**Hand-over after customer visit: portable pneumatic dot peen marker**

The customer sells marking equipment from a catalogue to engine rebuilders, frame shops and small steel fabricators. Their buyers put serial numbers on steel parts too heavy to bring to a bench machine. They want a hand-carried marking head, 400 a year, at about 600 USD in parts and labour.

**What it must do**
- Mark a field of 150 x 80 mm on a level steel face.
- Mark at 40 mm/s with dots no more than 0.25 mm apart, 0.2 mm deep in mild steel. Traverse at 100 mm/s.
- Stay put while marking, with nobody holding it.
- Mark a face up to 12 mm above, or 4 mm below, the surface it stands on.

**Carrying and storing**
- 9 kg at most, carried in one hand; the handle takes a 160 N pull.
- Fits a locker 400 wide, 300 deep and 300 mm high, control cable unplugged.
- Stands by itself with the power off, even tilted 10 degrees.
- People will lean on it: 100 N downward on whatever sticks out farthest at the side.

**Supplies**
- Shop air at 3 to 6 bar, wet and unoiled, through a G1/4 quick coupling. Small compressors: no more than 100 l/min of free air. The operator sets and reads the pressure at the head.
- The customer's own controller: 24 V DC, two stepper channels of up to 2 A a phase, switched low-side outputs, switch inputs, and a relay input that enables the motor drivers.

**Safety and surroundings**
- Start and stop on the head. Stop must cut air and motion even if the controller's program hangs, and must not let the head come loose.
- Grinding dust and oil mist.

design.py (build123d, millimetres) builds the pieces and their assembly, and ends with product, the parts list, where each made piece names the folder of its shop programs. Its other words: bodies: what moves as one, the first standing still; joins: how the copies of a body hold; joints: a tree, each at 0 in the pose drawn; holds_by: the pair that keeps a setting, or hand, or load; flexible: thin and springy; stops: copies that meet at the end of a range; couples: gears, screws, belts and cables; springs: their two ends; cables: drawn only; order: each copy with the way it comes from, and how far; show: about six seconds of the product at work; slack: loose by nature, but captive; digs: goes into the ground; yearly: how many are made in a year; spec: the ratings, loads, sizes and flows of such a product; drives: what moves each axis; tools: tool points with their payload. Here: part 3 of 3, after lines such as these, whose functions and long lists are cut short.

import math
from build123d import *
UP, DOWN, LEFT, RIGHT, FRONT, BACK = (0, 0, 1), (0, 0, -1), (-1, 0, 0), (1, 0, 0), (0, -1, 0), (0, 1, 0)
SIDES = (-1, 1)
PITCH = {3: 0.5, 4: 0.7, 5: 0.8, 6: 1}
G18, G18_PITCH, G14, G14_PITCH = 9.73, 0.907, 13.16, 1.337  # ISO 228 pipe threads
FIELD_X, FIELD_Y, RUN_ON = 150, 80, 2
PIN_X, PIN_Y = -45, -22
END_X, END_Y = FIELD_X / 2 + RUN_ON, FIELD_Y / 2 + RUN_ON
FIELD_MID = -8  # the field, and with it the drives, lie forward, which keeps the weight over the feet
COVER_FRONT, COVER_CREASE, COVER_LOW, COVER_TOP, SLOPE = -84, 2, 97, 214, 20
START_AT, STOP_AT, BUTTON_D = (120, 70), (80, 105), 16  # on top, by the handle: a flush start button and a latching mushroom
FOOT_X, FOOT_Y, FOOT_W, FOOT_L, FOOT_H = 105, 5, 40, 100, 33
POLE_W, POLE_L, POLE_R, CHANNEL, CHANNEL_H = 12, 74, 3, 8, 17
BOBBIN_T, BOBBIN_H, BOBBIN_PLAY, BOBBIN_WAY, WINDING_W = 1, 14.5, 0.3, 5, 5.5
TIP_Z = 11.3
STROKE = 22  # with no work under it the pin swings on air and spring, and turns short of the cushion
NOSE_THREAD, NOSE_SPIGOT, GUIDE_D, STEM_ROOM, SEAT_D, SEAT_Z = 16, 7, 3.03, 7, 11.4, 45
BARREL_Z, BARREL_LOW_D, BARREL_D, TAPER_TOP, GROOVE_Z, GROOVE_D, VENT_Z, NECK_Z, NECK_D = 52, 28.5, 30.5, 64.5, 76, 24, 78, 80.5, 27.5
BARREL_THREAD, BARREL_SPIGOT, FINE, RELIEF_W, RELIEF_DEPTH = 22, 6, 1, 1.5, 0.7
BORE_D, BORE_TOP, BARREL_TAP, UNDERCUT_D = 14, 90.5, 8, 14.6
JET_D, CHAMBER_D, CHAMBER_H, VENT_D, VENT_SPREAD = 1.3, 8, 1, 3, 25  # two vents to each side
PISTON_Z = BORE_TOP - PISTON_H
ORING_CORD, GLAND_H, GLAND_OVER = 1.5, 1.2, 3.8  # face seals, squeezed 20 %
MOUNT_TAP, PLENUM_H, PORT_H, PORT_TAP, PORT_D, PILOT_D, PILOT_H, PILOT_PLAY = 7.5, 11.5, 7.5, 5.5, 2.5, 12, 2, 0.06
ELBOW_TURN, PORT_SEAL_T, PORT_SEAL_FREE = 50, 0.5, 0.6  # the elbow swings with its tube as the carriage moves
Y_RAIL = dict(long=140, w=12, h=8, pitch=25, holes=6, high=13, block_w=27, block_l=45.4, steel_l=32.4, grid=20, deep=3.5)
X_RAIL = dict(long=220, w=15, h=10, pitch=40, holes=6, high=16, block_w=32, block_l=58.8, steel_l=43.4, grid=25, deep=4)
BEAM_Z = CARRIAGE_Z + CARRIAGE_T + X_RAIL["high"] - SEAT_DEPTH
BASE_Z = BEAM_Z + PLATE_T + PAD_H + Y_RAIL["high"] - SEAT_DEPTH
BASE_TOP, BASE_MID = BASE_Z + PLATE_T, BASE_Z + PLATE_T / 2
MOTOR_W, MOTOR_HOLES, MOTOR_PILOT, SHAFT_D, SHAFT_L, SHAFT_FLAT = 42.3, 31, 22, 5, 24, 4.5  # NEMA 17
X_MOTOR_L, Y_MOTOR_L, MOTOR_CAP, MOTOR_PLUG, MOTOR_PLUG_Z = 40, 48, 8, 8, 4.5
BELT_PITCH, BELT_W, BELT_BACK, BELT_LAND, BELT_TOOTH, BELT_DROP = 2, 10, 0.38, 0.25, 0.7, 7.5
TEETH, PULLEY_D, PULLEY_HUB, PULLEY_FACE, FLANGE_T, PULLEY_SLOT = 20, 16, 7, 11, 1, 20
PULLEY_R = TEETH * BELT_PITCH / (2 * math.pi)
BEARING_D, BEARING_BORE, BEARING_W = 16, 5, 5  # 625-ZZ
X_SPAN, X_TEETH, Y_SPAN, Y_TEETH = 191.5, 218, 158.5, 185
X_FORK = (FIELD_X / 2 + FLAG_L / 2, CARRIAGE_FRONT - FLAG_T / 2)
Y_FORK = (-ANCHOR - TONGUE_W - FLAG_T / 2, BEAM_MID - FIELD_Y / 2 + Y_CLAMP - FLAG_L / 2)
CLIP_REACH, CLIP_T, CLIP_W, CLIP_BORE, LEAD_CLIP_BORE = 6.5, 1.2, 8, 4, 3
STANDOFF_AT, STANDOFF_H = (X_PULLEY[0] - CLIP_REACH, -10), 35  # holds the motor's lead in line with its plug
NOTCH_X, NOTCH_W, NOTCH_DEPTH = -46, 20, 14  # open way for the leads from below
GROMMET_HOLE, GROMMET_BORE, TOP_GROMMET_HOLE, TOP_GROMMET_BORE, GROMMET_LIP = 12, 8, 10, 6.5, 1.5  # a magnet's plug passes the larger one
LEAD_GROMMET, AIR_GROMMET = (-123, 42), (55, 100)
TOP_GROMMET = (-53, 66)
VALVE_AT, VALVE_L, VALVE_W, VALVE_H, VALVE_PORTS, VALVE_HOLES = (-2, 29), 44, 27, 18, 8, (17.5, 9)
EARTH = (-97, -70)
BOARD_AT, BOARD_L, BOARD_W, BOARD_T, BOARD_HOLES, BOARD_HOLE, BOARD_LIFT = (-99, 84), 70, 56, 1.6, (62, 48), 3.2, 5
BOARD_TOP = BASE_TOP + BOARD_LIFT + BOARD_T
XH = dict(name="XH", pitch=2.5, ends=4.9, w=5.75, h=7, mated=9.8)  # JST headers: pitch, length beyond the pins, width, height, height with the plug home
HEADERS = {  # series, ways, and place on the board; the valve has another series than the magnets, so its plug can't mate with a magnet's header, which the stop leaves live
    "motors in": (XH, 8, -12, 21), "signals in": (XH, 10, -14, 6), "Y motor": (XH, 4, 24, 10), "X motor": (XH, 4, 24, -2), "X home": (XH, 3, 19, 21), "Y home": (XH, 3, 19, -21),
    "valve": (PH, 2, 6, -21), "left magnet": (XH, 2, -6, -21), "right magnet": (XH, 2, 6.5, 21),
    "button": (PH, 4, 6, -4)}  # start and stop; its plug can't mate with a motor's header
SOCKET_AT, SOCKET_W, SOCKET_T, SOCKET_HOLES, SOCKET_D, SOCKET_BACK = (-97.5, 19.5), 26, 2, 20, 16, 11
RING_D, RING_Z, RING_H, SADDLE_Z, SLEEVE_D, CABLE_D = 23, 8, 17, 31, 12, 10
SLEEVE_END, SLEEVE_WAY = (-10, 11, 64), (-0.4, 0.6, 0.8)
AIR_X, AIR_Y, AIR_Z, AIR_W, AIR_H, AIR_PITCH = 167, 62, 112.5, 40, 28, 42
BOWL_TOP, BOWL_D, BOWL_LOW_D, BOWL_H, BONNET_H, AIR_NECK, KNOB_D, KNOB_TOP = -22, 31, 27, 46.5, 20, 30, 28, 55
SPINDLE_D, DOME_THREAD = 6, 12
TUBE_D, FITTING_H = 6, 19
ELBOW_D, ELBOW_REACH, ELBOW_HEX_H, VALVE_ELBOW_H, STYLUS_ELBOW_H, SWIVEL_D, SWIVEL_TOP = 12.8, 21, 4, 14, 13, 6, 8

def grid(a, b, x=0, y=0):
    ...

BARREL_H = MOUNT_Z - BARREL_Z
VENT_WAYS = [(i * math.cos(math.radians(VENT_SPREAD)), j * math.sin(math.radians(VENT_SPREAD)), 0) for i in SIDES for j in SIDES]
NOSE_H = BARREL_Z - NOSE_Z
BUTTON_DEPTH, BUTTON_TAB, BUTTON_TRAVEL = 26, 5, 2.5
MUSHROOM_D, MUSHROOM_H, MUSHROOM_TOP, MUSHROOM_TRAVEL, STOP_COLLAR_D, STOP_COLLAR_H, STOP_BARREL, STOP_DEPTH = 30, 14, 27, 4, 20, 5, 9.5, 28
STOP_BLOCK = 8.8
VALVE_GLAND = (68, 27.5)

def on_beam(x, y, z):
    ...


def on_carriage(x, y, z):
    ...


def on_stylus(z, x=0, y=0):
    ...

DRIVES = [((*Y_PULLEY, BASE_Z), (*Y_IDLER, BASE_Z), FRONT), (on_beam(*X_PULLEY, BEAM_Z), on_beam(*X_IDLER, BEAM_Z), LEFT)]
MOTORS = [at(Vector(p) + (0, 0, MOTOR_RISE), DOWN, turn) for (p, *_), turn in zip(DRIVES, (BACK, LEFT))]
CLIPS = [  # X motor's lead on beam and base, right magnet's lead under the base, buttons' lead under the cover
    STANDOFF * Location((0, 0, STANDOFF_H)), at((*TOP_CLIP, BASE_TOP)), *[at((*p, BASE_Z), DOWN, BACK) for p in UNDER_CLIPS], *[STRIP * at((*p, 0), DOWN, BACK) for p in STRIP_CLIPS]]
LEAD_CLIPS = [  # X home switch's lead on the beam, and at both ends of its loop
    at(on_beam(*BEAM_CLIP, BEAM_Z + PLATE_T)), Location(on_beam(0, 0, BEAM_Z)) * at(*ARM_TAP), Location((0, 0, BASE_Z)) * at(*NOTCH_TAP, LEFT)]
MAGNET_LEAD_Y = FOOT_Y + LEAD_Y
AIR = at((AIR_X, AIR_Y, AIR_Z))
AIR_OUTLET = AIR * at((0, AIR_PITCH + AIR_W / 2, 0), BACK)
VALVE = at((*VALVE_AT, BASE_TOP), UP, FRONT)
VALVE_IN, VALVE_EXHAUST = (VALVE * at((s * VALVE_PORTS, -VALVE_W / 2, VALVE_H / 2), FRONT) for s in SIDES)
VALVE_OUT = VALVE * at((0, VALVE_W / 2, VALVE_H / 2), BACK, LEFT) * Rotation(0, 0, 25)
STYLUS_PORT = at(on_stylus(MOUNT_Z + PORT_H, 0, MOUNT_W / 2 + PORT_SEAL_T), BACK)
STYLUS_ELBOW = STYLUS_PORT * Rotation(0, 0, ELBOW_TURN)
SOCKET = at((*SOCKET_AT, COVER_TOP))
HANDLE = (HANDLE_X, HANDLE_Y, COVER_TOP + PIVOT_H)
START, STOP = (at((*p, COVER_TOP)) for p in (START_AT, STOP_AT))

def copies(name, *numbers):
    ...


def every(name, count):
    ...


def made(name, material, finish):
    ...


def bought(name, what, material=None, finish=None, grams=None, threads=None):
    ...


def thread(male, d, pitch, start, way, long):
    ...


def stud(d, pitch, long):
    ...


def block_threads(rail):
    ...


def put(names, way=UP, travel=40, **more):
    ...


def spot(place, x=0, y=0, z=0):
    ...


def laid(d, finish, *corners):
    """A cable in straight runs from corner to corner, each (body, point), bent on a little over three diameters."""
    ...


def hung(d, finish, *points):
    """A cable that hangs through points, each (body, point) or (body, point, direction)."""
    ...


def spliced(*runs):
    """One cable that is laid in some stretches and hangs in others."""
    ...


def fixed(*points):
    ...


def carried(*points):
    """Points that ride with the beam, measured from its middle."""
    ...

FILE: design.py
def down_to(header, high):
    """The last two corners of a lead: over its plug, and into it."""
    series, _, x, y = HEADERS[header]
    return fixed((BOARD_AT[0] + x, BOARD_AT[1] + y, high), (BOARD_AT[0] + x, BOARD_AT[1] + y, BOARD_TOP + series["mated"]))


def mouth(elbow, high, depth=0):
    """Point and direction at which a tube leaves an elbow."""
    return spot(elbow, ELBOW_REACH - depth, 0, high), tuple(Vector(spot(elbow, 1)) - elbow.position)


def in_clip(clip, bore):
    return Vector(spot(clip, CLIP_REACH, 0, bore / 2 + CLIP_T))


def cup(x, y, z=COVER_TOP - SOCKET_BACK):
    """A solder cup of the socket, or a point below it."""
    return SOCKET_AT[0] + x, SOCKET_AT[1] + y, z


Y_RAILS, X_RAILS = "profile rail and carriage miniature 12, long, 140 long, 3.72 kN", "profile rail and carriage miniature 15, long, 220 long, 6.37 kN"
Y_MOTOR, X_MOTOR = "NEMA stepper motor 17, 42 x 48, D shaft 5, 0.55 N m, 2 A", "NEMA stepper motor 17, 42 x 40, D shaft 5, 0.42 N m, 1.7 A"
AIR_UNIT = "filter regulator with lubricator G1/4, 0.5 to 8.5 bar, with built-in flush gauge"
CASE_HANDLE, SWIVEL_ELBOW = "folding case handle with friction pivots, 160 long, 20 kg", "oscillating push-in elbow M5, 6 mm tube, for steady swivelling, 10 bar"
PUSH_BUTTON, EMERGENCY_STOP = "panel push button 16 mm, momentary, flush, normally open, 3 A", "emergency stop button 16 mm, 30 mm head, latching, twist release, normally closed"
CABLE_PLUG = "circular cable plug, 19 ways, 5 A, with saddle clamp and sleeve"
ALUMINIUM, STEEL, SHEET, BRASS, STAINLESS, TOOL_STEEL = "aluminium 6061-T6", "mild steel S235", "steel DC01", "brass C360", "stainless steel 420", "tool steel O1"
BEIGE, BLUE, BLACK = "#d3cdb8 paint", "#1553b8 plastic", "black rubber"
MOTOR_THREADS = [thread(False, 3, PITCH[3], (x, y, 0), DOWN, 4.5) for x, y in grid(MOTOR_HOLES, MOTOR_HOLES)]
HEADER_PIECE = {name: f"Header {ways} way" if series is XH else f"{name.capitalize()} header" for name, (series, ways, *_) in HEADERS.items()}
HEADER_COPIES = [copy for piece in dict.fromkeys(HEADER_PIECE.values()) for copy in every(piece, list(HEADER_PIECE.values()).count(piece))]
BOWL_THREAD = [thread(True, BOWL_D, 1.5, (0, 0, 0), UP, 6)]
DEGREES_A_MM = 360 / (TEETH * BELT_PITCH)
Y_RANGE, X_RANGE, HANDLE_RANGE = [FIELD_MID - END_Y - PIN_Y, FIELD_MID + END_Y - PIN_Y], [-END_X - PIN_X, END_X - PIN_X], [-90, 91]
AIR_PRESSURE = 0.5  # MPa; 0.3 to 0.6 is set at the regulator
PISTON_AREA = math.pi * BORE_D ** 2 / 4
MOTOR_CLIP, LOOP_CLIP, MAGNET_CLIP, _, BUTTON_CLIP, _ = (in_clip(clip, CLIP_BORE) for clip in CLIPS)
HOME_CLIP, ARM_CLIP, BASE_CLIP = (in_clip(clip, LEAD_CLIP_BORE) for clip in LEAD_CLIPS)
THROUGH_CLIP = Vector(0, CLIP_W / 2 + 1, 0)

START_TABS, STOP_TABS = Vector(spot(START, z=-BUTTON_DEPTH - BUTTON_TAB / 2)), Vector(spot(STOP, 0, STOP_BLOCK / 2, -STOP_DEPTH - BUTTON_TAB / 2))
REBOUND, TUBE_SAG = 3, 115  # the pin's rise between blows; the tube leaves its elbow toward a point this far below, in line with its grommet
PLUG_END = MOTOR_W / 2 + MOTOR_PLUG
Y_LEAD, X_LEAD = (spot(motor, 0, -PLUG_END, MOTOR_PLUG_Z - long) for motor, long in zip(MOTORS, (Y_MOTOR_L, X_MOTOR_L)))
EARTH_LEAD_Z = BASE_TOP + 2.2


def over(x, y):
    """Joint values with the stylus over a point of the field, and the elbow where its tube swings it."""
    back = FIELD_MID + y - PIN_Y
    return {"x": x - PIN_X, "y": back, "elbow": math.degrees(math.atan2(TUBE_SAG + 1.8 * back, AIR_GROMMET[0] - x)) - ELBOW_TURN}


def stroke(start, end, blows=8):
    """One stroke of a character: the valve opens, the pin hammers while the slides run on, and the valve shuts. The blows are slowed"""
    places = [over(*[a + (b - a) * k / (2 * blows - 2) for a, b in zip(start, end)]) for k in range(2 * blows - 1)]
    return [{"move": places[0], "seconds": 0.5}, *[{"move": {**place, "pin": TIP_Z - k % 2 * REBOUND}, "seconds": 0.08, "steady": True} for k, place in enumerate(places)],
            {"move": {"pin": 0}, "seconds": 0.1}]


def drive_group(n, motor):
    shafts = [f"{motor}-1", f"{motor} shaft-1"]
    ways = [tuple(Vector(spot(MOTORS[n - 1], *way)) - MOTORS[n - 1].position) for way in (RIGHT, BACK)]
    return {"group": motor, "steps": [
        {"put": shafts}, put(f"Motor plate-{n}", DOWN), put(copies("Motor screw", *range(4 * n - 3, 4 * n + 1)), DOWN), put(f"Pulley-{n}", DOWN),
        *[put(f"Set screw-{2 * n - 1 + k}", [round(c) for c in way], 10) for k, way in enumerate(ways)]]}


def drive_steps(n, axis, clamp_way, flag_way):
    two, four = (2 * n - 1, 2 * n), range(4 * n - 3, 4 * n + 1)
    return [
        {"group": f"{axis} idler", "steps": [{"put": [f"Idler-{n}"]}, *[put([f"Bearing inner ring-{k}", f"Bearing outer ring-{k}"], DOWN) for k in two]]},
        put(f"Idler spacer-{n}", DOWN), put(f"@{axis} idler", DOWN), put(f"Idler screw-{n}", DOWN), drive_group(n, f"{axis} motor"), put(f"@{axis} motor", UP, 70),
        {"put": [f"{axis} belt-1"], "in_place": "wound"},  # over the flanges with the motor slid forward; the motor is then drawn back and screwed down
        put(copies("Washer", *four), UP, 25), put(copies("Tension screw", *four)),
        put(f"Home switch-{n}", DOWN), put(copies("Switch screw", *two), DOWN),
        *[step for k in two for step in ({"group": f"end stop {k}", "steps": [{"put": [f"Stop sleeve-{k}"]}, put(f"Buffer-{k}", DOWN)]}, put(f"@end stop {k}", DOWN))],
        put(copies("Buffer screw", *two), DOWN)], [
        put(f"Clamp backing-{n}", DOWN), put(f"Belt clamp-{n}", DOWN), put(copies("Clamp screw", *two), clamp_way, 14), put(f"Home flag-{n}", DOWN), put(copies("Flag screw", *two), flag_way, 10)]


def foot_steps(n, side):
    two, out = (2 * n - 1, 2 * n), (side, 0, 0)
    return [
        {"group": f"coil {n}", "steps": [{"put": [f"Bobbin-{n}"]}, {"put": [f"Winding-{n}"], "in_place": "wound"}]},
        {"group": f"magnet {n}", "steps": [{"put": [f"Magnet body-{n}"]}, put(f"@coil {n}", DOWN), put(f"Lead bush-{n}"), {"put": [f"Potting-{n}"], "in_place": "poured"}]},
        {"group": f"foot {n}", "steps": [
            {"put": [f"Toe plate-{n}"]}, put(f"Leg-{n}"), put(f"@magnet {n}", DOWN), put(copies("Lock washer", *two)), put(copies("Magnet screw", *two)),
            put(f"Leg post-{n}", out), put(f"Nut bar-{n}", (-side, 0, 0)), put(copies("Lock washer", *[k + 4 for k in two]), out), put(copies("Leg screw", *two), out)]},
        put(f"@foot {n}", DOWN, 60), put(copies("Post screw", *two))]


Y_DRIVE, Y_COUPLING = drive_steps(1, "Y", RIGHT, LEFT)
X_DRIVE, X_COUPLING = drive_steps(2, "X", BACK, FRONT)

product = {
    "name": "Portable pneumatic dot peen marker, 150 x 80",
    "yearly": 400,
    "pieces": {
        **made("Cover", SHEET, BEIGE), **made("Rear panel", SHEET, BEIGE), **made("Backing strip", STEEL, "zinc steel"), **made("Air hanger", STEEL, "black paint"),
        **made("Base plate", ALUMINIUM, "aluminium"), **made("Leg post", ALUMINIUM, "aluminium"), **made("Cross beam", ALUMINIUM, "aluminium"), **made("Carriage", ALUMINIUM, "aluminium"), **made("Hanger bar", ALUMINIUM, "aluminium"),
        **made("Leg", STEEL, "zinc steel"), **made("Nut bar", STEEL, "zinc steel"), **made("Toe plate", STEEL, "zinc steel"), **made("Magnet body", STEEL, "zinc steel"), **made("Bobbin", "PA12", "white plastic"),
        **made("Motor plate", STEEL, "zinc steel"), **made("Idler", ALUMINIUM, "aluminium"), **made("Idler spacer", BRASS, "brass"), **made("Belt clamp", ALUMINIUM, "aluminium"),
        **made("Clamp backing", STEEL, "zinc steel"), **made("Home flag", SHEET, "zinc steel"), **made("Junction board", "FR4", "green plastic"),
        **made("Return spring", "spring steel", "steel"), **made("Piston", TOOL_STEEL, "ground steel"),
        "Stylus block": {"folder": "stylus_block", "material": ALUMINIUM, "finish": "#3a3632 anodised", "threads": [thread(False, BARREL_THREAD, FINE, (0, 0, GLAND_H), UP, MOUNT_TAP - GLAND_H)]},
        "Barrel": {"folder": "barrel", "material": STAINLESS, "finish": "stainless steel", "threads": [
            thread(True, BARREL_THREAD, FINE, (0, 0, BARREL_H + RELIEF_W), UP, BARREL_SPIGOT - RELIEF_W), thread(False, NOSE_THREAD, FINE, (0, 0, GLAND_H), UP, BARREL_TAP - GLAND_H)]},
        "Nose": {"folder": "nose", "material": BRASS, "finish": "brass", "threads": [thread(True, NOSE_THREAD, FINE, (0, 0, NOSE_H + RELIEF_W), UP, NOSE_SPIGOT - RELIEF_W)]},
        **bought("Carbide needle", "tungsten carbide marking needle 3 x 55, 90 degree point, R0.2", "tungsten carbide", "dark grey steel", 5.6),
        **bought("Barrel O-ring", "ORING 22x1.5", "rubber NBR"), **bought("Nose O-ring", "ORING 16x1.5", "rubber NBR"),
        **bought("Cushion", "polyurethane washer 3.2 x 7 x 3, 95 Shore A", "TPU", "black plastic", 0.1),
        **bought("Winding", "enamelled copper wire 0.25, class B, 750 turns: 24 V, 50 ohm, 12 W", "copper", "copper", 63),
        **bought("Potting", "epoxy potting resin", "epoxy", "black plastic", 4),
        **bought("Y rail", Y_RAILS, "bearing steel", "ground steel", 91), **bought("Y block", Y_RAILS, "bearing steel", "ground steel", 54, block_threads(Y_RAIL)),
        **bought("X rail", X_RAILS, "bearing steel", "ground steel", 233), **bought("X block", X_RAILS, "bearing steel", "ground steel", 92, block_threads(X_RAIL)),
        **bought("Y motor", Y_MOTOR, "laminated steel", "black paint", 360, MOTOR_THREADS), **bought("Y motor shaft", Y_MOTOR, "stainless steel 303", "ground steel", 10),
        **bought("X motor", X_MOTOR, "laminated steel", "black paint", 280, MOTOR_THREADS), **bought("X motor shaft", X_MOTOR, "stainless steel 303", "ground steel", 9),
        **bought("Pulley", "timing pulley GT2, 20 teeth, 10 mm belt, bore 5", "aluminium 6061", "aluminium", 7,
                 [thread(False, 3, PITCH[3], Vector(way) * (SHAFT_D / 2) + (0, 0, PULLEY_HUB / 2), way, (PULLEY_D - SHAFT_D) / 2) for way in (RIGHT, BACK)]),
        **{f"{axis} belt": {"bought": f"timing belt round-tooth 2 mm, 10 wide, endless, {teeth * BELT_PITCH} long, {teeth} teeth", "material": "rubber", "finish": BLACK, "grams": grams, "flexible": True}
           for axis, teeth, grams in (("Y", Y_TEETH, 4.5), ("X", X_TEETH, 5.3))},
        **bought("Bearing inner ring", "BEARING 625"), **bought("Bearing outer ring", "BEARING 625"),
        **bought("Idler screw", "low head socket screw DIN 7984 M5x20", "steel", "black steel", 3.9, [thread(True, 5, PITCH[5], (0, 0, -2 * BEARING_W), DOWN, 10)]),
        **bought("Home switch", "slotted optical switch, 5 mm gap, 5 to 24 V, NPN, with lead", "PBT", "black plastic", 3),
        **bought("Buffer", "rubber tube 8 x 12, cut 17.5 long", "rubber NBR", BLACK, 1.4), **bought("Stop sleeve", "steel spacer sleeve 5.3 x 8 x 18", "steel", "zinc steel", 4),
        **bought("Valve", "pneumatic solenoid valve 3/2, G1/8, 24 V DC 3 W, closed at rest", "aluminium", "#2c2e31 paint", 106, [
            thread(False, G18, G18_PITCH, (0, VALVE_W / 2, VALVE_H / 2), FRONT, 8), *[thread(False, G18, G18_PITCH, (s * VALVE_PORTS, -VALVE_W / 2, VALVE_H / 2), BACK, 8) for s in SIDES]]),
        **bought("Valve fitting", "push-in pneumatic fitting G1/8, 6 mm tube, straight, 10 bar", "brass", "nickel", 14, stud(G18, G18_PITCH, 6)),
        **bought("Outlet fitting", "push-in pneumatic fitting G1/4, 6 mm tube, straight, 10 bar", "brass", "nickel", 20, stud(G14, G14_PITCH, 6)),
        **bought("Valve elbow", "push-in elbow G1/8, 6 mm tube, swivelling, 10 bar", "pbt", "black plastic", 13, stud(G18, G18_PITCH, 6)),
        **bought("Elbow stud", SWIVEL_ELBOW, "brass", "nickel", 5, stud(5, PITCH[5], 4)), **bought("Stylus elbow", SWIVEL_ELBOW, "pbt", "black plastic", 4),
        **bought("Silencer", "sintered bronze silencer G1/8", "bronze", "brass", 8, stud(G18, G18_PITCH, 6)),
        **bought("Inlet plug", "quick coupling plug G1/4", "steel", "nickel", 24, stud(G14, G14_PITCH, 8)),
        **bought("Air unit body", AIR_UNIT, "aluminium", "black paint", 300, [
            thread(False, G14, G14_PITCH, (0, -AIR_W / 2, 0), BACK, 10), thread(False, G14, G14_PITCH, (0, AIR_PITCH + AIR_W / 2, 0), FRONT, 10),
            thread(True, AIR_NECK, 1.5, (0, 0, BONNET_H), UP, 11),
            *[thread(False, BOWL_D, 1.5, (0, y, BOWL_TOP), UP, 6) for y in (0, AIR_PITCH)], thread(False, DOME_THREAD, 1, (0, AIR_PITCH, AIR_H / 2), DOWN, 5),
            thread(True, SPINDLE_D, 1, (0, 0, BOWL_TOP + 6), DOWN, 10)]),
        **bought("Regulator knob", AIR_UNIT, "acetal (POM)", "black plastic", 15),
        **bought("Air unit nut", "panel nut M30x1.5", "acetal (POM)", "black plastic", 4, [thread(False, AIR_NECK, 1.5, (0, 0, 0), UP, 4.5)]),
        **bought("Filter bowl", AIR_UNIT, "PC", "clear", 12, BOWL_THREAD), **bought("Oil bowl", AIR_UNIT, "PC", "clear", 12, BOWL_THREAD),
        **bought("Sight dome", AIR_UNIT, "PC", "clear", 4, stud(DOME_THREAD, 1, 4)),
        **bought("Filter element", AIR_UNIT, "sintered bronze", "#d8bf72 plastic", 14, [thread(False, SPINDLE_D, 1, (0, 0, 6), DOWN, 11)]), **bought("Drain valve", AIR_UNIT, "brass", "nickel", 7),
        **bought("Gauge case", AIR_UNIT, "steel", "black paint", 12),
        **bought("Gauge dial", AIR_UNIT, "aluminium", "white paint", 1), **bought("Gauge window", AIR_UNIT, "PC", "clear", 0.5),
        **bought("Handle grip", CASE_HANDLE, "PA6-GF30", "black plastic", 48), **bought("Handle bracket", CASE_HANDLE, "PA6-GF30", "black plastic", 9),
        **bought("Socket", "circular flange socket, 19 ways, 5 A, keyed", "zinc", "blackened steel", 20, [thread(True, 20, 1, (0, 0, RING_Z - 2), UP, 10)]),
        **bought("Plug", CABLE_PLUG, "zinc", "blackened steel", 38, [thread(False, 20, 1, (0, 0, RING_Z - 2), UP, 10)]), **bought("Cable sleeve", CABLE_PLUG, "rubber CR", BLACK, 3),
        **bought("Button body", PUSH_BUTTON, "stainless steel 304", "stainless steel", 14, stud(BUTTON_D, 1, 15)),
        **bought("Start button", PUSH_BUTTON, "PC", "green plastic", 1), **bought("Stop button", EMERGENCY_STOP, "PA6", "red plastic", 6),
        **bought("Stop body", EMERGENCY_STOP, "PA6", "black plastic", 5, stud(BUTTON_D, 1, STOP_BARREL)), **bought("Stop contact", EMERGENCY_STOP, "PA6", "grey plastic", 5),
        **bought("Button nut", "panel nut M16x1", "brass", "nickel", 2.4, [thread(False, BUTTON_D, 1, (0, 0, 0), UP, 3)]),
        **{f"Header {n} way": {"bought": f"JST XH header and plug, {n} ways, 3 A", "material": "PA6", "finish": "white plastic", "grams": round(0.3 * n, 1)} for n in (2, 3, 4, 8, 10)},
        **bought("Valve header", "JST PH header and plug, 2 ways, 2 A", "PA6", "white plastic", 0.3), **bought("Button header", "JST PH header and plug, 4 ways, 2 A", "PA6", "white plastic", 0.6),
        **bought("Board spacer", "nylon spacer 3.2 x 6 x 5", "PA6", "white plastic", 0.1),
        **bought("Base grommet", "rubber grommet for a 12 mm hole, bore 8, 8 mm panel", "rubber NBR", BLACK, 1), **bought("Cover grommet", "rubber grommet for a 10 mm hole, 1.2 mm panel", "rubber NBR", BLACK, 0.4),
        **bought("Lead bush", "rubber cable bush for a 7 mm hole, 4 mm lead", "rubber NBR", BLACK, 0.1), **bought("Port seal", "sealing washer M5, 5 x 8 x 0.6", "rubber NBR", BLACK, 0.1),
        **bought("Cable clip", "nylon P-clip 4 mm, 8 wide, M3", "PA6", "black plastic", 0.4), **bought("Earth terminal", "ring terminal M4, 1.5 mm2", "copper", "tin", 0.8),
        **bought("Lead clip", "nylon P-clip 3 mm, 8 wide, M3", "PA6", "black plastic", 0.3),
        **bought("Standoff", "male-female hexagon standoff M3 x 35 + 6, 5.5 across flats, brass", "brass", "brass", 7.7, [*stud(3, PITCH[3], 6), thread(False, 3, PITCH[3], (0, 0, STANDOFF_H), DOWN, 8)]),
        **bought("Earth washer", "toothed lock washer M4, DIN 6798 A", "spring steel", "zinc steel", 0.1),
        **bought("Lock washer", "spring lock washer M6, DIN 127 B", "spring steel", "zinc steel", 0.9), **bought("Washer", "ISO7089 M4"), **bought("Clinch nut", "CLINCH M4"), **bought("Socket nut", "ISO4032 M3"),
        **{name: {"bought": size, "finish": "black steel"} for size, names in {
            "ISO4762 M3x6": ("X block screw", "Flag screw", "Strip screw", "Lead clip screw"), "ISO4762 M3x8": ("Switch screw", "Clip screw"), "ISO4762 M3x10": ("Y rail screw", "Y block screw"),
            "ISO4762 M3x12": ("X rail screw", "Clamp screw", "Board screw"), "ISO4762 M3x25": ("Valve screw",), "ISO4762 M4x8": ("Earth screw",), "ISO4762 M4x10": ("Tension screw",),
            "ISO4762 M4x20": ("Stylus screw",), "ISO4762 M5x25": ("Buffer screw", "Hanger bar screw"), "ISO4762 M5x12": ("Handle screw",), "ISO4762 M5x16": ("Post screw",), "ISO4762 M6x16": ("Magnet screw",),
            "ISO7380 M4x8": ("Cover screw", "Panel screw"), "ISO7380 M4x10": ("Hanger screw",), "ISO4762 M6x20": ("Leg screw",), "ISO10642 M3x6": ("Motor screw",),
            "ISO7045 M3x8": ("Socket screw",), "ISO4026 M3x5": ("Set screw",)}.items() for name in names},
    },
    "bodies": {
        "frame": ["Base plate-1"],
        "beam": ["Cross beam-1", *every("Y block", 2), *every("Y block screw", 8), "X rail-1", *every("X rail screw", 6), "Motor plate-2", *copies("Washer", 5, 6, 7, 8), *copies("Tension screw", 5, 6, 7, 8),
                 "X motor-1", *copies("Motor screw", 5, 6, 7, 8), *copies("Bearing inner ring", 3, 4), "Idler spacer-2", "Idler screw-2", "X belt-1", "Clamp backing-1", "Belt clamp-1",
                 *every("Clamp screw", 2), "Home flag-1", *every("Flag screw", 2), "Home switch-2", *copies("Switch screw", 3, 4), *copies("Stop sleeve", 3, 4), *copies("Buffer", 3, 4), *copies("Buffer screw", 3, 4),
                 "Standoff-1", "Cable clip-1", "Clip screw-1", *every("Lead clip", 2), *every("Lead clip screw", 2)],
        "carriage": ["Carriage-1", "X block-1", *every("X block screw", 4), "Clamp backing-2", "Belt clamp-2", *copies("Clamp screw", 3, 4), "Home flag-2", *copies("Flag screw", 3, 4),
                     "Stylus block-1", *every("Stylus screw", 4), "Barrel-1", "Barrel O-ring-1", "Nose-1", "Cushion-1", "Nose O-ring-1", "Return spring-1", "Port seal-1", "Elbow stud-1"],
        "pin": ["Piston-1", "Carbide needle-1"], "elbow": ["Stylus elbow-1"],
        "y rotor": ["Y motor shaft-1", "Pulley-1", *copies("Set screw", 1, 2)], "x rotor": ["X motor shaft-1", "Pulley-2", *copies("Set screw", 3, 4)],
        "y idler": ["Idler-1", *copies("Bearing outer ring", 1, 2)], "x idler": ["Idler-2", *copies("Bearing outer ring", 3, 4)],
        "handle": ["Handle grip-1"], "knob": ["Regulator knob-1"], "start": ["Start button-1"], "stop": ["Stop button-1"],
    },
    "joins": [  # screws are set with medium-strength thread locker against the hammering; those that set legs and belts stay dry
        ["Carbide needle-1", "Piston-1", "solder"],  # silver brazed by induction, in a jig that cools the head and holds the tip true to it within 0.02
        ["Cushion-1", "Nose-1", "press"],
        *[[f"Leg-{n}", f"Toe plate-{n}", "weld"] for n in (1, 2)],  # TIG fillet
        *[join for n in (1, 2) for join in ([f"Winding-{n}", f"Bobbin-{n}", "linked"], [f"Bobbin-{n}", f"Potting-{n}", "glue"], [f"Potting-{n}", f"Magnet body-{n}", "glue"])],
        *[[f"Bearing outer ring-{k}", f"Idler-{(k + 1) // 2}", "press"] for k in (1, 2, 3, 4)],  # a light press, with retaining compound
        *[[f"Buffer-{k}", f"Stop sleeve-{k}", "press"] for k in (1, 2, 3, 4)],
        *[[nut, "Rear panel-1", "press"] for nut in every("Clinch nut", 2)],  # clinched before the powder goes on
        *[[grommet, "Base plate-1", "snap"] for grommet in every("Base grommet", 2)], ["Cover grommet-1", "Cover-1", "snap"], *[[f"Lead bush-{n}", f"Magnet body-{n}", "press"] for n in (1, 2)],
        ["Gauge window-1", "Gauge case-1", "press"], ["Gauge case-1", "Air unit body-1", "press"],
        *[[header, "Junction board-1", "solder"] for header in HEADER_COPIES],
    ],
    "joints": [  # the head's height in the legs' slots and the belts' tension are set and screwed tight, and are no joints here
        {"name": "y", "type": "slide", "on": "frame", "moves": "beam", "at": on_beam(0, 0, BASE_Z), "axis": BACK, "range": Y_RANGE},
        {"name": "x", "type": "slide", "on": "beam", "moves": "carriage", "at": on_carriage(0, 0, BEAM_Z), "axis": RIGHT, "range": X_RANGE},
        {"name": "pin", "type": "slide", "on": "carriage", "moves": "pin", "at": on_stylus(PISTON_Z), "axis": DOWN, "range": [0, STROKE]},
        {"name": "elbow", "type": "hinge", "on": "carriage", "moves": "elbow", "at": spot(STYLUS_PORT), "axis": BACK, "slack": True},  # the tube swings it about 30 degrees up and 70 down
        {"name": "y motor", "type": "hinge", "on": "frame", "moves": "y rotor", "at": DRIVES[0][0], "axis": DOWN},
        {"name": "x motor", "type": "hinge", "on": "beam", "moves": "x rotor", "at": DRIVES[1][0], "axis": UP},
        {"name": "y idler", "type": "hinge", "on": "frame", "moves": "y idler", "at": DRIVES[0][1], "axis": DOWN},
        {"name": "x idler", "type": "hinge", "on": "beam", "moves": "x idler", "at": DRIVES[1][1], "axis": UP},
        {"name": "handle", "type": "hinge", "on": "frame", "moves": "handle", "at": HANDLE, "axis": RIGHT, "range": HANDLE_RANGE, "holds_by": ["Handle bracket-1", "Handle grip-1"]},
        {"name": "pressure", "type": "hinge", "on": "frame", "moves": "knob", "at": spot(AIR), "axis": UP},  # the knob has end stops some turns apart, and locks when pushed down
        {"name": "start", "type": "slide", "on": "frame", "moves": "start", "at": spot(START), "axis": DOWN, "range": [0, BUTTON_TRAVEL]},
        {"name": "stop", "type": "slide", "on": "frame", "moves": "stop", "at": spot(STOP), "axis": DOWN, "range": [0, MUSHROOM_TRAVEL]},
    ],
    "stops": [
        *[{"joint": "y", "at": end, "between": ["Cross beam-1", buffer]} for end, buffer in zip(Y_RANGE, copies("Buffer", 1, 2))],
        *[{"joint": "x", "at": end, "between": ["Carriage-1", buffer]} for end, buffer in zip(X_RANGE, copies("Buffer", 3, 4))],
        {"joint": "pin", "at": 0, "between": ["Piston-1", "Barrel-1"]}, {"joint": "pin", "at": STROKE, "between": ["Piston-1", "Cushion-1"]},
        *[{"joint": "handle", "at": end, "between": ["Handle grip-1", "Cover-1"]} for end in HANDLE_RANGE],
    ],
    "couples": [
        {"follows": "y motor", "drive": "y", "ratio": DEGREES_A_MM, "between": ["Pulley-1", "Belt clamp-1"], "belt": "Y belt-1"},
        {"follows": "x motor", "drive": "x", "ratio": DEGREES_A_MM, "between": ["Pulley-2", "Belt clamp-2"], "belt": "X belt-1"},
        {"follows": "y idler", "drive": "y motor", "between": ["Idler-1", "Pulley-1"], "belt": "Y belt-1"},
        {"follows": "x idler", "drive": "x motor", "between": ["Idler-2", "Pulley-2"], "belt": "X belt-1"},
    ],
    "springs": [{"copy": "Return spring-1", "from": ["carriage", on_stylus(SEAT_Z)], "to": ["pin", on_stylus(PISTON_Z)]}],
    "drives": [  # the slides run on half of the holding torque, and need about 12 N at 2 m/s2
        {"joint": "y", "by": ["Y motor-1", "Y motor shaft-1"], "rated": round(550 / 2 / PULLEY_R), "peak": round(550 / PULLEY_R), "speed": 100},
        {"joint": "x", "by": ["X motor-1", "X motor shaft-1"], "rated": round(420 / 2 / PULLEY_R), "peak": round(420 / PULLEY_R), "speed": 100},
        # The pin is switched on and off, not placed: its force holds until the vents open, and its speed is that of a blow at 5 bar
        {"joint": "pin", "by": ["Barrel-1", "Piston-1"], "rated": round(AIR_PRESSURE * PISTON_AREA), "peak": round(0.6 * PISTON_AREA), "speed": 3300},
    ],
    "tools": [{"on": "Carbide needle-1", "at": on_stylus(TIP_Z), "payload_kg": 0}],  # it carries nothing but its stylus
    "digs": ["Carbide needle-1"],
    # All rails come from the controller through the 19-way plug, one wire to each cup of the socket: pins 1 to 8 go to the junction board's "motors in",
    # 9 to 18 to its "signals in", and 19 to the earth screw. Each coil has its diode on the board.
    #   Y and X phases, pins 1 to 8, 24 V chopped to 2 and 1.7 A by the controller's two drivers: by the leads "Y motor" and "X motor".
    #   +24V, pins 9 and 10, 1.2 A, never switched: both magnets (0.48 A each), both home switches (30 mA), and the stop button.
    #   X_HOME and Y_HOME, pins 11 and 12: two inputs, by the leads "X home" and "Y home".
    #   RUN, pin 13, 24 V, 0.2 A, is +24V behind the stop's normally closed contact, on ways 1 and 4 of the lead "button": it feeds the valve (0.13 A), and
    #     holds the controller's relay for both drivers. The latched stop, or a pulled lead, thus cuts valve and motors whatever the outputs do; the magnets stay on.
    #   VALVE, pin 14, and MAGNETS, pins 15 and 16: low-side outputs of the controller, by the leads "valve", "left magnet" and "right magnet".
    #   GND, pin 17, 40 mA: 0 V for the home switches, the board's lamp and the start button.
    #   START, pin 18: one input, pulled up on the board; the start button, on ways 2 and 3 of the lead "button", closes it to GND. A released stop waits for it.
    "cables": [  # the two blue ones are 6 x 4 polyurethane air tubes, and each black one is a sheath round its cores
        hung(CABLE_D, "#77776f rubber", ("frame", spot(SOCKET, z=RING_Z + RING_H), UP), ("frame", spot(SOCKET, z=SADDLE_Z + 3), UP), ("frame", spot(SOCKET, *SLEEVE_END), SLEEVE_WAY),
             *fixed((-131, 52, 294), (-158, 74, 291), (-180, 88, 267), (-196, 92, 223), (-207, 90, 181), (-224, 84, 144), (-245, 74, 96), (-269, 60, 47), (-298, 50, 11)), ("frame", (-330, 48, CABLE_D / 2), LEFT)),
        hung(TUBE_D, BLUE, ("frame", spot(AIR_OUTLET, z=FITTING_H - 16), BACK), ("frame", spot(AIR_OUTLET, z=FITTING_H + 3), BACK),  # regulator to valve, behind the cover
             *fixed((156, 170, 103), (129, 177, 89), (99, 175, 85), (72, 170, 90), (30, 160, 130), (-5, 146, 195), (-23, 130, 238), (-38, 102, 253), (-49, 76, 243)),
             ("frame", (*TOP_GROMMET, COVER_TOP + 5), DOWN), ("frame", (*TOP_GROMMET, COVER_TOP - 3), DOWN), ("frame", (-56, 60, 190), (-0.15, -0.5, -0.85)), ("frame", (-53, 46, 174), (0.5, -0.65, -0.55)),
             ("frame", spot(VALVE_IN, z=FITTING_H), RIGHT), ("frame", spot(VALVE_IN, z=FITTING_H - 16), RIGHT)),
        # Valve to stylus: 216 mm hang from the grommet to the swinging elbow, and over the whole field keep 10 mm from feet, legs and work
        hung(TUBE_D, BLUE, *[("frame", *mouth(VALVE_OUT, VALVE_ELBOW_H, depth)) for depth in (16, 0)], ("frame", (29, 65.5, 184.5), (0.37, 0.88, 0.3)), ("frame", (46, 91, 183), (0.6, 0.65, -0.47)),
             ("frame", (*AIR_GROMMET, BASE_TOP + GROMMET_LIP), DOWN), ("frame", (*AIR_GROMMET, BASE_Z - GROMMET_LIP), DOWN), ("frame", (54.5, 85, 80), (-0.2, -0.5, -0.9)), ("beam", (21, 37, 46), (-0.7, -0.7, 0.05)),
             *[("elbow", point, tuple(-c for c in way)) for point, way in (mouth(STYLUS_ELBOW, STYLUS_ELBOW_H, depth) for depth in (0, 16))]),
        # Socket to board and earth: each has a loop on the base plate that lets the cover lift 150 mm with the plugs in
        laid(5, BLACK, *fixed(cup(0, 3), cup(0, 3, 167), (SOCKET_AT[0], -26, 167), (-131.5, -26, 167), (-131.5, 42, 167), (-132, 84, 198)), *down_to("motors in", 198)),
        laid(5, BLACK, *fixed(cup(0, -3), cup(0, -3, 173), (SOCKET_AT[0], -26, 173), (-131.5, -26, 173), (-131.5, 36, 173), (-131.5, 66, 198)), *down_to("signals in", 196)),
        laid(2.5, "#8fb521 plastic", *fixed(cup(5, -4), cup(5, -4, 188), (-61, -20, EARTH_LEAD_Z), (-61, -74, EARTH_LEAD_Z), (-79, -74, EARTH_LEAD_Z), (-79, -33, EARTH_LEAD_Z),
                                            (EARTH[0], -33, EARTH_LEAD_Z), (EARTH[0], EARTH[1] + 10, EARTH_LEAD_Z))),
        # Buttons to board: four cores of 0.14 mm2 from the start button, two of which come from the stop; its loop, too, lets the cover lift 150 mm
        laid(4, BLACK, *fixed(START_TABS - (0, 1, 0), (START_TABS.X, 40, START_TABS.Z), (92, BUTTON_CLIP.Y, BUTTON_CLIP.Z), (-59, BUTTON_CLIP.Y, BUTTON_CLIP.Z),
                              (-59, -40, 165), (-87, -40, 165), (-87, 8, 198)), *down_to("button", 198)),
        laid(3, BLACK, *fixed(START_TABS + (0, 1, 0), (START_TABS.X, STOP_TABS.Y, START_TABS.Z), STOP_TABS)),
        laid(4, BLACK, ("frame", Y_LEAD), *down_to("Y motor", Y_LEAD[2])),
        spliced(  # X motor: clipped on the beam and on the base; the loop between rolls on a radius of 20
            hung(4, BLACK, ("beam", X_LEAD, FRONT), ("beam", MOTOR_CLIP - THROUGH_CLIP, FRONT), ("frame", (65, -62.5, 166.5), (-1, 0, -0.3))),
            laid(4, BLACK, *fixed(LOOP_CLIP - THROUGH_CLIP, (LOOP_CLIP.X, 22, LOOP_CLIP.Z), (22, 22, 184), (-12, 32, 186), (-36, 74, 197)), *down_to("X motor", 195))),
        laid(3, BLACK, *fixed((*Y_FORK, BASE_Z), (*Y_FORK, 180), (-66, 40, 192)), *down_to("Y home", 192)),
        spliced(  # X home switch: over the belt on the beam's arm, then 160 mm in a loop that hangs between two clips
            laid(3, BLACK, *carried((X_FORK[0] + 2, X_FORK[1], BEAM_Z), (X_FORK[0] + 2, X_FORK[1], 140), (HOME_CLIP.X, X_FORK[1], HOME_CLIP.Z), (HOME_CLIP.X, 18, HOME_CLIP.Z), (HOME_CLIP.X, 34, 147)),
                 ("beam", (ARM_CLIP.X, ARM_CLIP.Y, 147)), ("beam", (ARM_CLIP.X, ARM_CLIP.Y, BEAM_Z))),
            hung(3, BLACK, ("beam", (7.5, 61.5, 90), (-0.7, 0.6, -0.2)), ("frame", (-30, 94, 103.5), (-0.6, 0.5, 0.7))),
            laid(3, BLACK, *fixed((BASE_CLIP.X, BASE_CLIP.Y, BASE_Z), (BASE_CLIP.X, BASE_CLIP.Y, 188)), *down_to("X home", 188))),

        laid(4, BLACK, *fixed(spot(VALVE, VALVE_GLAND[0], VALVE_GLAND[1], VALVE_H / 2), spot(VALVE, VALVE_GLAND[0] + 15, VALVE_GLAND[1], VALVE_H / 2), (-46, -54, 164), (-56, 10, 164), (-82, 38, 192)), *down_to("valve", 192)),
        # Magnets: the arch of the left lead and the crook of the right one take up the legs' setting
        laid(4, BLACK, *fixed((-FOOT_X, MAGNET_LEAD_Y, CHANNEL_H - BOBBIN_T), (-FOOT_X, MAGNET_LEAD_Y, 39), (-115.5, 45.5, 52), (-119, 44, 95), (*LEAD_GROMMET, 135), (*LEAD_GROMMET, 206)), *down_to("left magnet", 206)),
        laid(4, BLACK, *fixed((FOOT_X, MAGNET_LEAD_Y, CHANNEL_H - BOBBIN_T), (FOOT_X, MAGNET_LEAD_Y, 37), (124, MAGNET_LEAD_Y, 120), (124, MAGNET_CLIP.Y, MAGNET_CLIP.Z),
                              (NOTCH_X - 4, MAGNET_CLIP.Y, MAGNET_CLIP.Z), (NOTCH_X - 4, MAGNET_CLIP.Y, 198)), *down_to("right magnet", 198)),
    ],
    "order": [
        {"put": ["Base plate-1"]},
        put(every("Y rail", 2), DOWN), put(every("Y rail screw", 12), DOWN), put(every("Y block", 2), FRONT, 90),
        *Y_DRIVE,
        {"group": "beam", "steps": [{"put": ["Cross beam-1"]}, put("Lead clip-1"), put("Lead clip screw-1"), put("Lead clip-2", BACK), put("Lead clip screw-2", BACK)]},
        put("@beam", DOWN), put(every("Y block screw", 8), DOWN), *Y_COUPLING,
        put("X rail-1", DOWN), put(every("X rail screw", 6), DOWN), put("X block-1", LEFT, 110), put("Carriage-1", DOWN), put(every("X block screw", 4), DOWN),
        *X_DRIVE, *X_COUPLING, put("Standoff-1", UP, 50),
        {"group": "pin", "steps": [{"put": ["Piston-1"]}, put("Carbide needle-1", DOWN)]},
        {"group": "nose", "steps": [{"put": ["Nose-1"]}, put("Cushion-1")]},
        {"group": "stylus", "steps": [
            {"put": ["Stylus block-1"]}, put("Port seal-1", BACK), put(["Elbow stud-1", "Stylus elbow-1"], BACK), put("Barrel O-ring-1", DOWN), put("Barrel-1", DOWN), put("@pin", DOWN, 60), put("Return spring-1", DOWN, 70),
            put("Nose O-ring-1", DOWN, 60), put("@nose", DOWN, 60)]},
        put("@stylus", DOWN), put(every("Stylus screw", 4), DOWN),
        *foot_steps(1, -1), *foot_steps(2, 1),
        put("Hanger bar-1", DOWN), put(every("Hanger bar screw", 2), DOWN),
        put(every("Base grommet", 2)),
        {"group": "valve", "steps": [{"put": ["Valve-1"]}, put("Valve fitting-1", LEFT), put("Silencer-1", LEFT), put("Valve elbow-1", RIGHT)]},
        put("@valve"), put(every("Valve screw", 2)),
        {"group": "board", "steps": [{"put": ["Junction board-1"]}, put(HEADER_COPIES)]},
        put(every("Board spacer", 4)), put("@board"), put(every("Board screw", 4)),
        put(every("Cable clip", 2)), put(every("Clip screw", 2)), put(copies("Cable clip", 3, 4), DOWN), put(copies("Clip screw", 3, 4), DOWN), put("Lead clip-3", BACK), put("Lead clip screw-3", BACK),
        put("Earth terminal-1"), put("Earth washer-1"), put("Earth screw-1"),
        {"group": "cover", "steps": [
            {"put": ["Cover-1"]}, put("Cover grommet-1"), put("Backing strip-1", DOWN, 130), put(["Handle grip-1", *every("Handle bracket", 2)]), put(every("Handle screw", 4)),
            put("Socket-1"), put(every("Socket screw", 4)), put(every("Socket nut", 4), DOWN), put(["Button body-1", "Start button-1"]), put(["Stop body-1", "Stop button-1"]),
            put(every("Button nut", 2), DOWN), put("Stop contact-1", DOWN), put(copies("Cable clip", 5, 6), DOWN), put(every("Strip screw", 2), DOWN)]},
        put("@cover", UP, 130), put(copies("Cover screw", 1, 2), LEFT), put(copies("Cover screw", 4, 5), RIGHT),  # the back is still open, and the cover's three plugs can be reached there too
        {"group": "panel", "steps": [{"put": ["Rear panel-1"]}, put("Clinch nut-1", RIGHT, 10), put("Clinch nut-2", LEFT, 10)]},
        put("@panel", BACK, 60), put(every("Panel screw", 3), BACK), put("Cover screw-3", LEFT), put("Cover screw-6", RIGHT),
        {"group": "air unit", "steps": [
            {"put": ["Air unit body-1", "Regulator knob-1", "Filter bowl-1", "Filter element-1", "Drain valve-1", "Oil bowl-1", "Sight dome-1",
                     "Gauge case-1", "Gauge dial-1", "Gauge window-1"]},
            put("Inlet plug-1", FRONT), put("Outlet fitting-1", BACK), put("Air hanger-1"), put("Air unit nut-1")]},
        put("@air unit", RIGHT), put(every("Hanger screw", 2), RIGHT),
        put(["Plug-1", "Cable sleeve-1"]),
    ],
    "show": [
        {"move": over(FIELD_X / 2, -FIELD_Y / 2), "seconds": 1.2},
        *stroke((50, 35), (0, -35)), *stroke((-50, 35), (0, -35)),
        {"move": {"x": 0, "y": 0, "elbow": 0}, "seconds": 0.7},
    ],
    "spec": {
        "grams": 7600, "volts": 24,
        "loads": [{"in": "Barrel-1", "bar": 6}, {"on": "Handle grip-1", "newtons": 160, "way": UP}, {"on": "Gauge case-1", "newtons": 100, "way": DOWN}],
        "flows": [{"of": "air", "bar": 6, "in": mouth(STYLUS_ELBOW, STYLUS_ELBOW_H, 3)[0], "out": on_stylus(VENT_Z, *[c * (GROOVE_D / 2 - 1) for c in VENT_WAYS[-1][:2]]),
                   "open": {"pin": TIP_Z}, "shut": {"pin": 0}, "bore": JET_D}],
    },
}
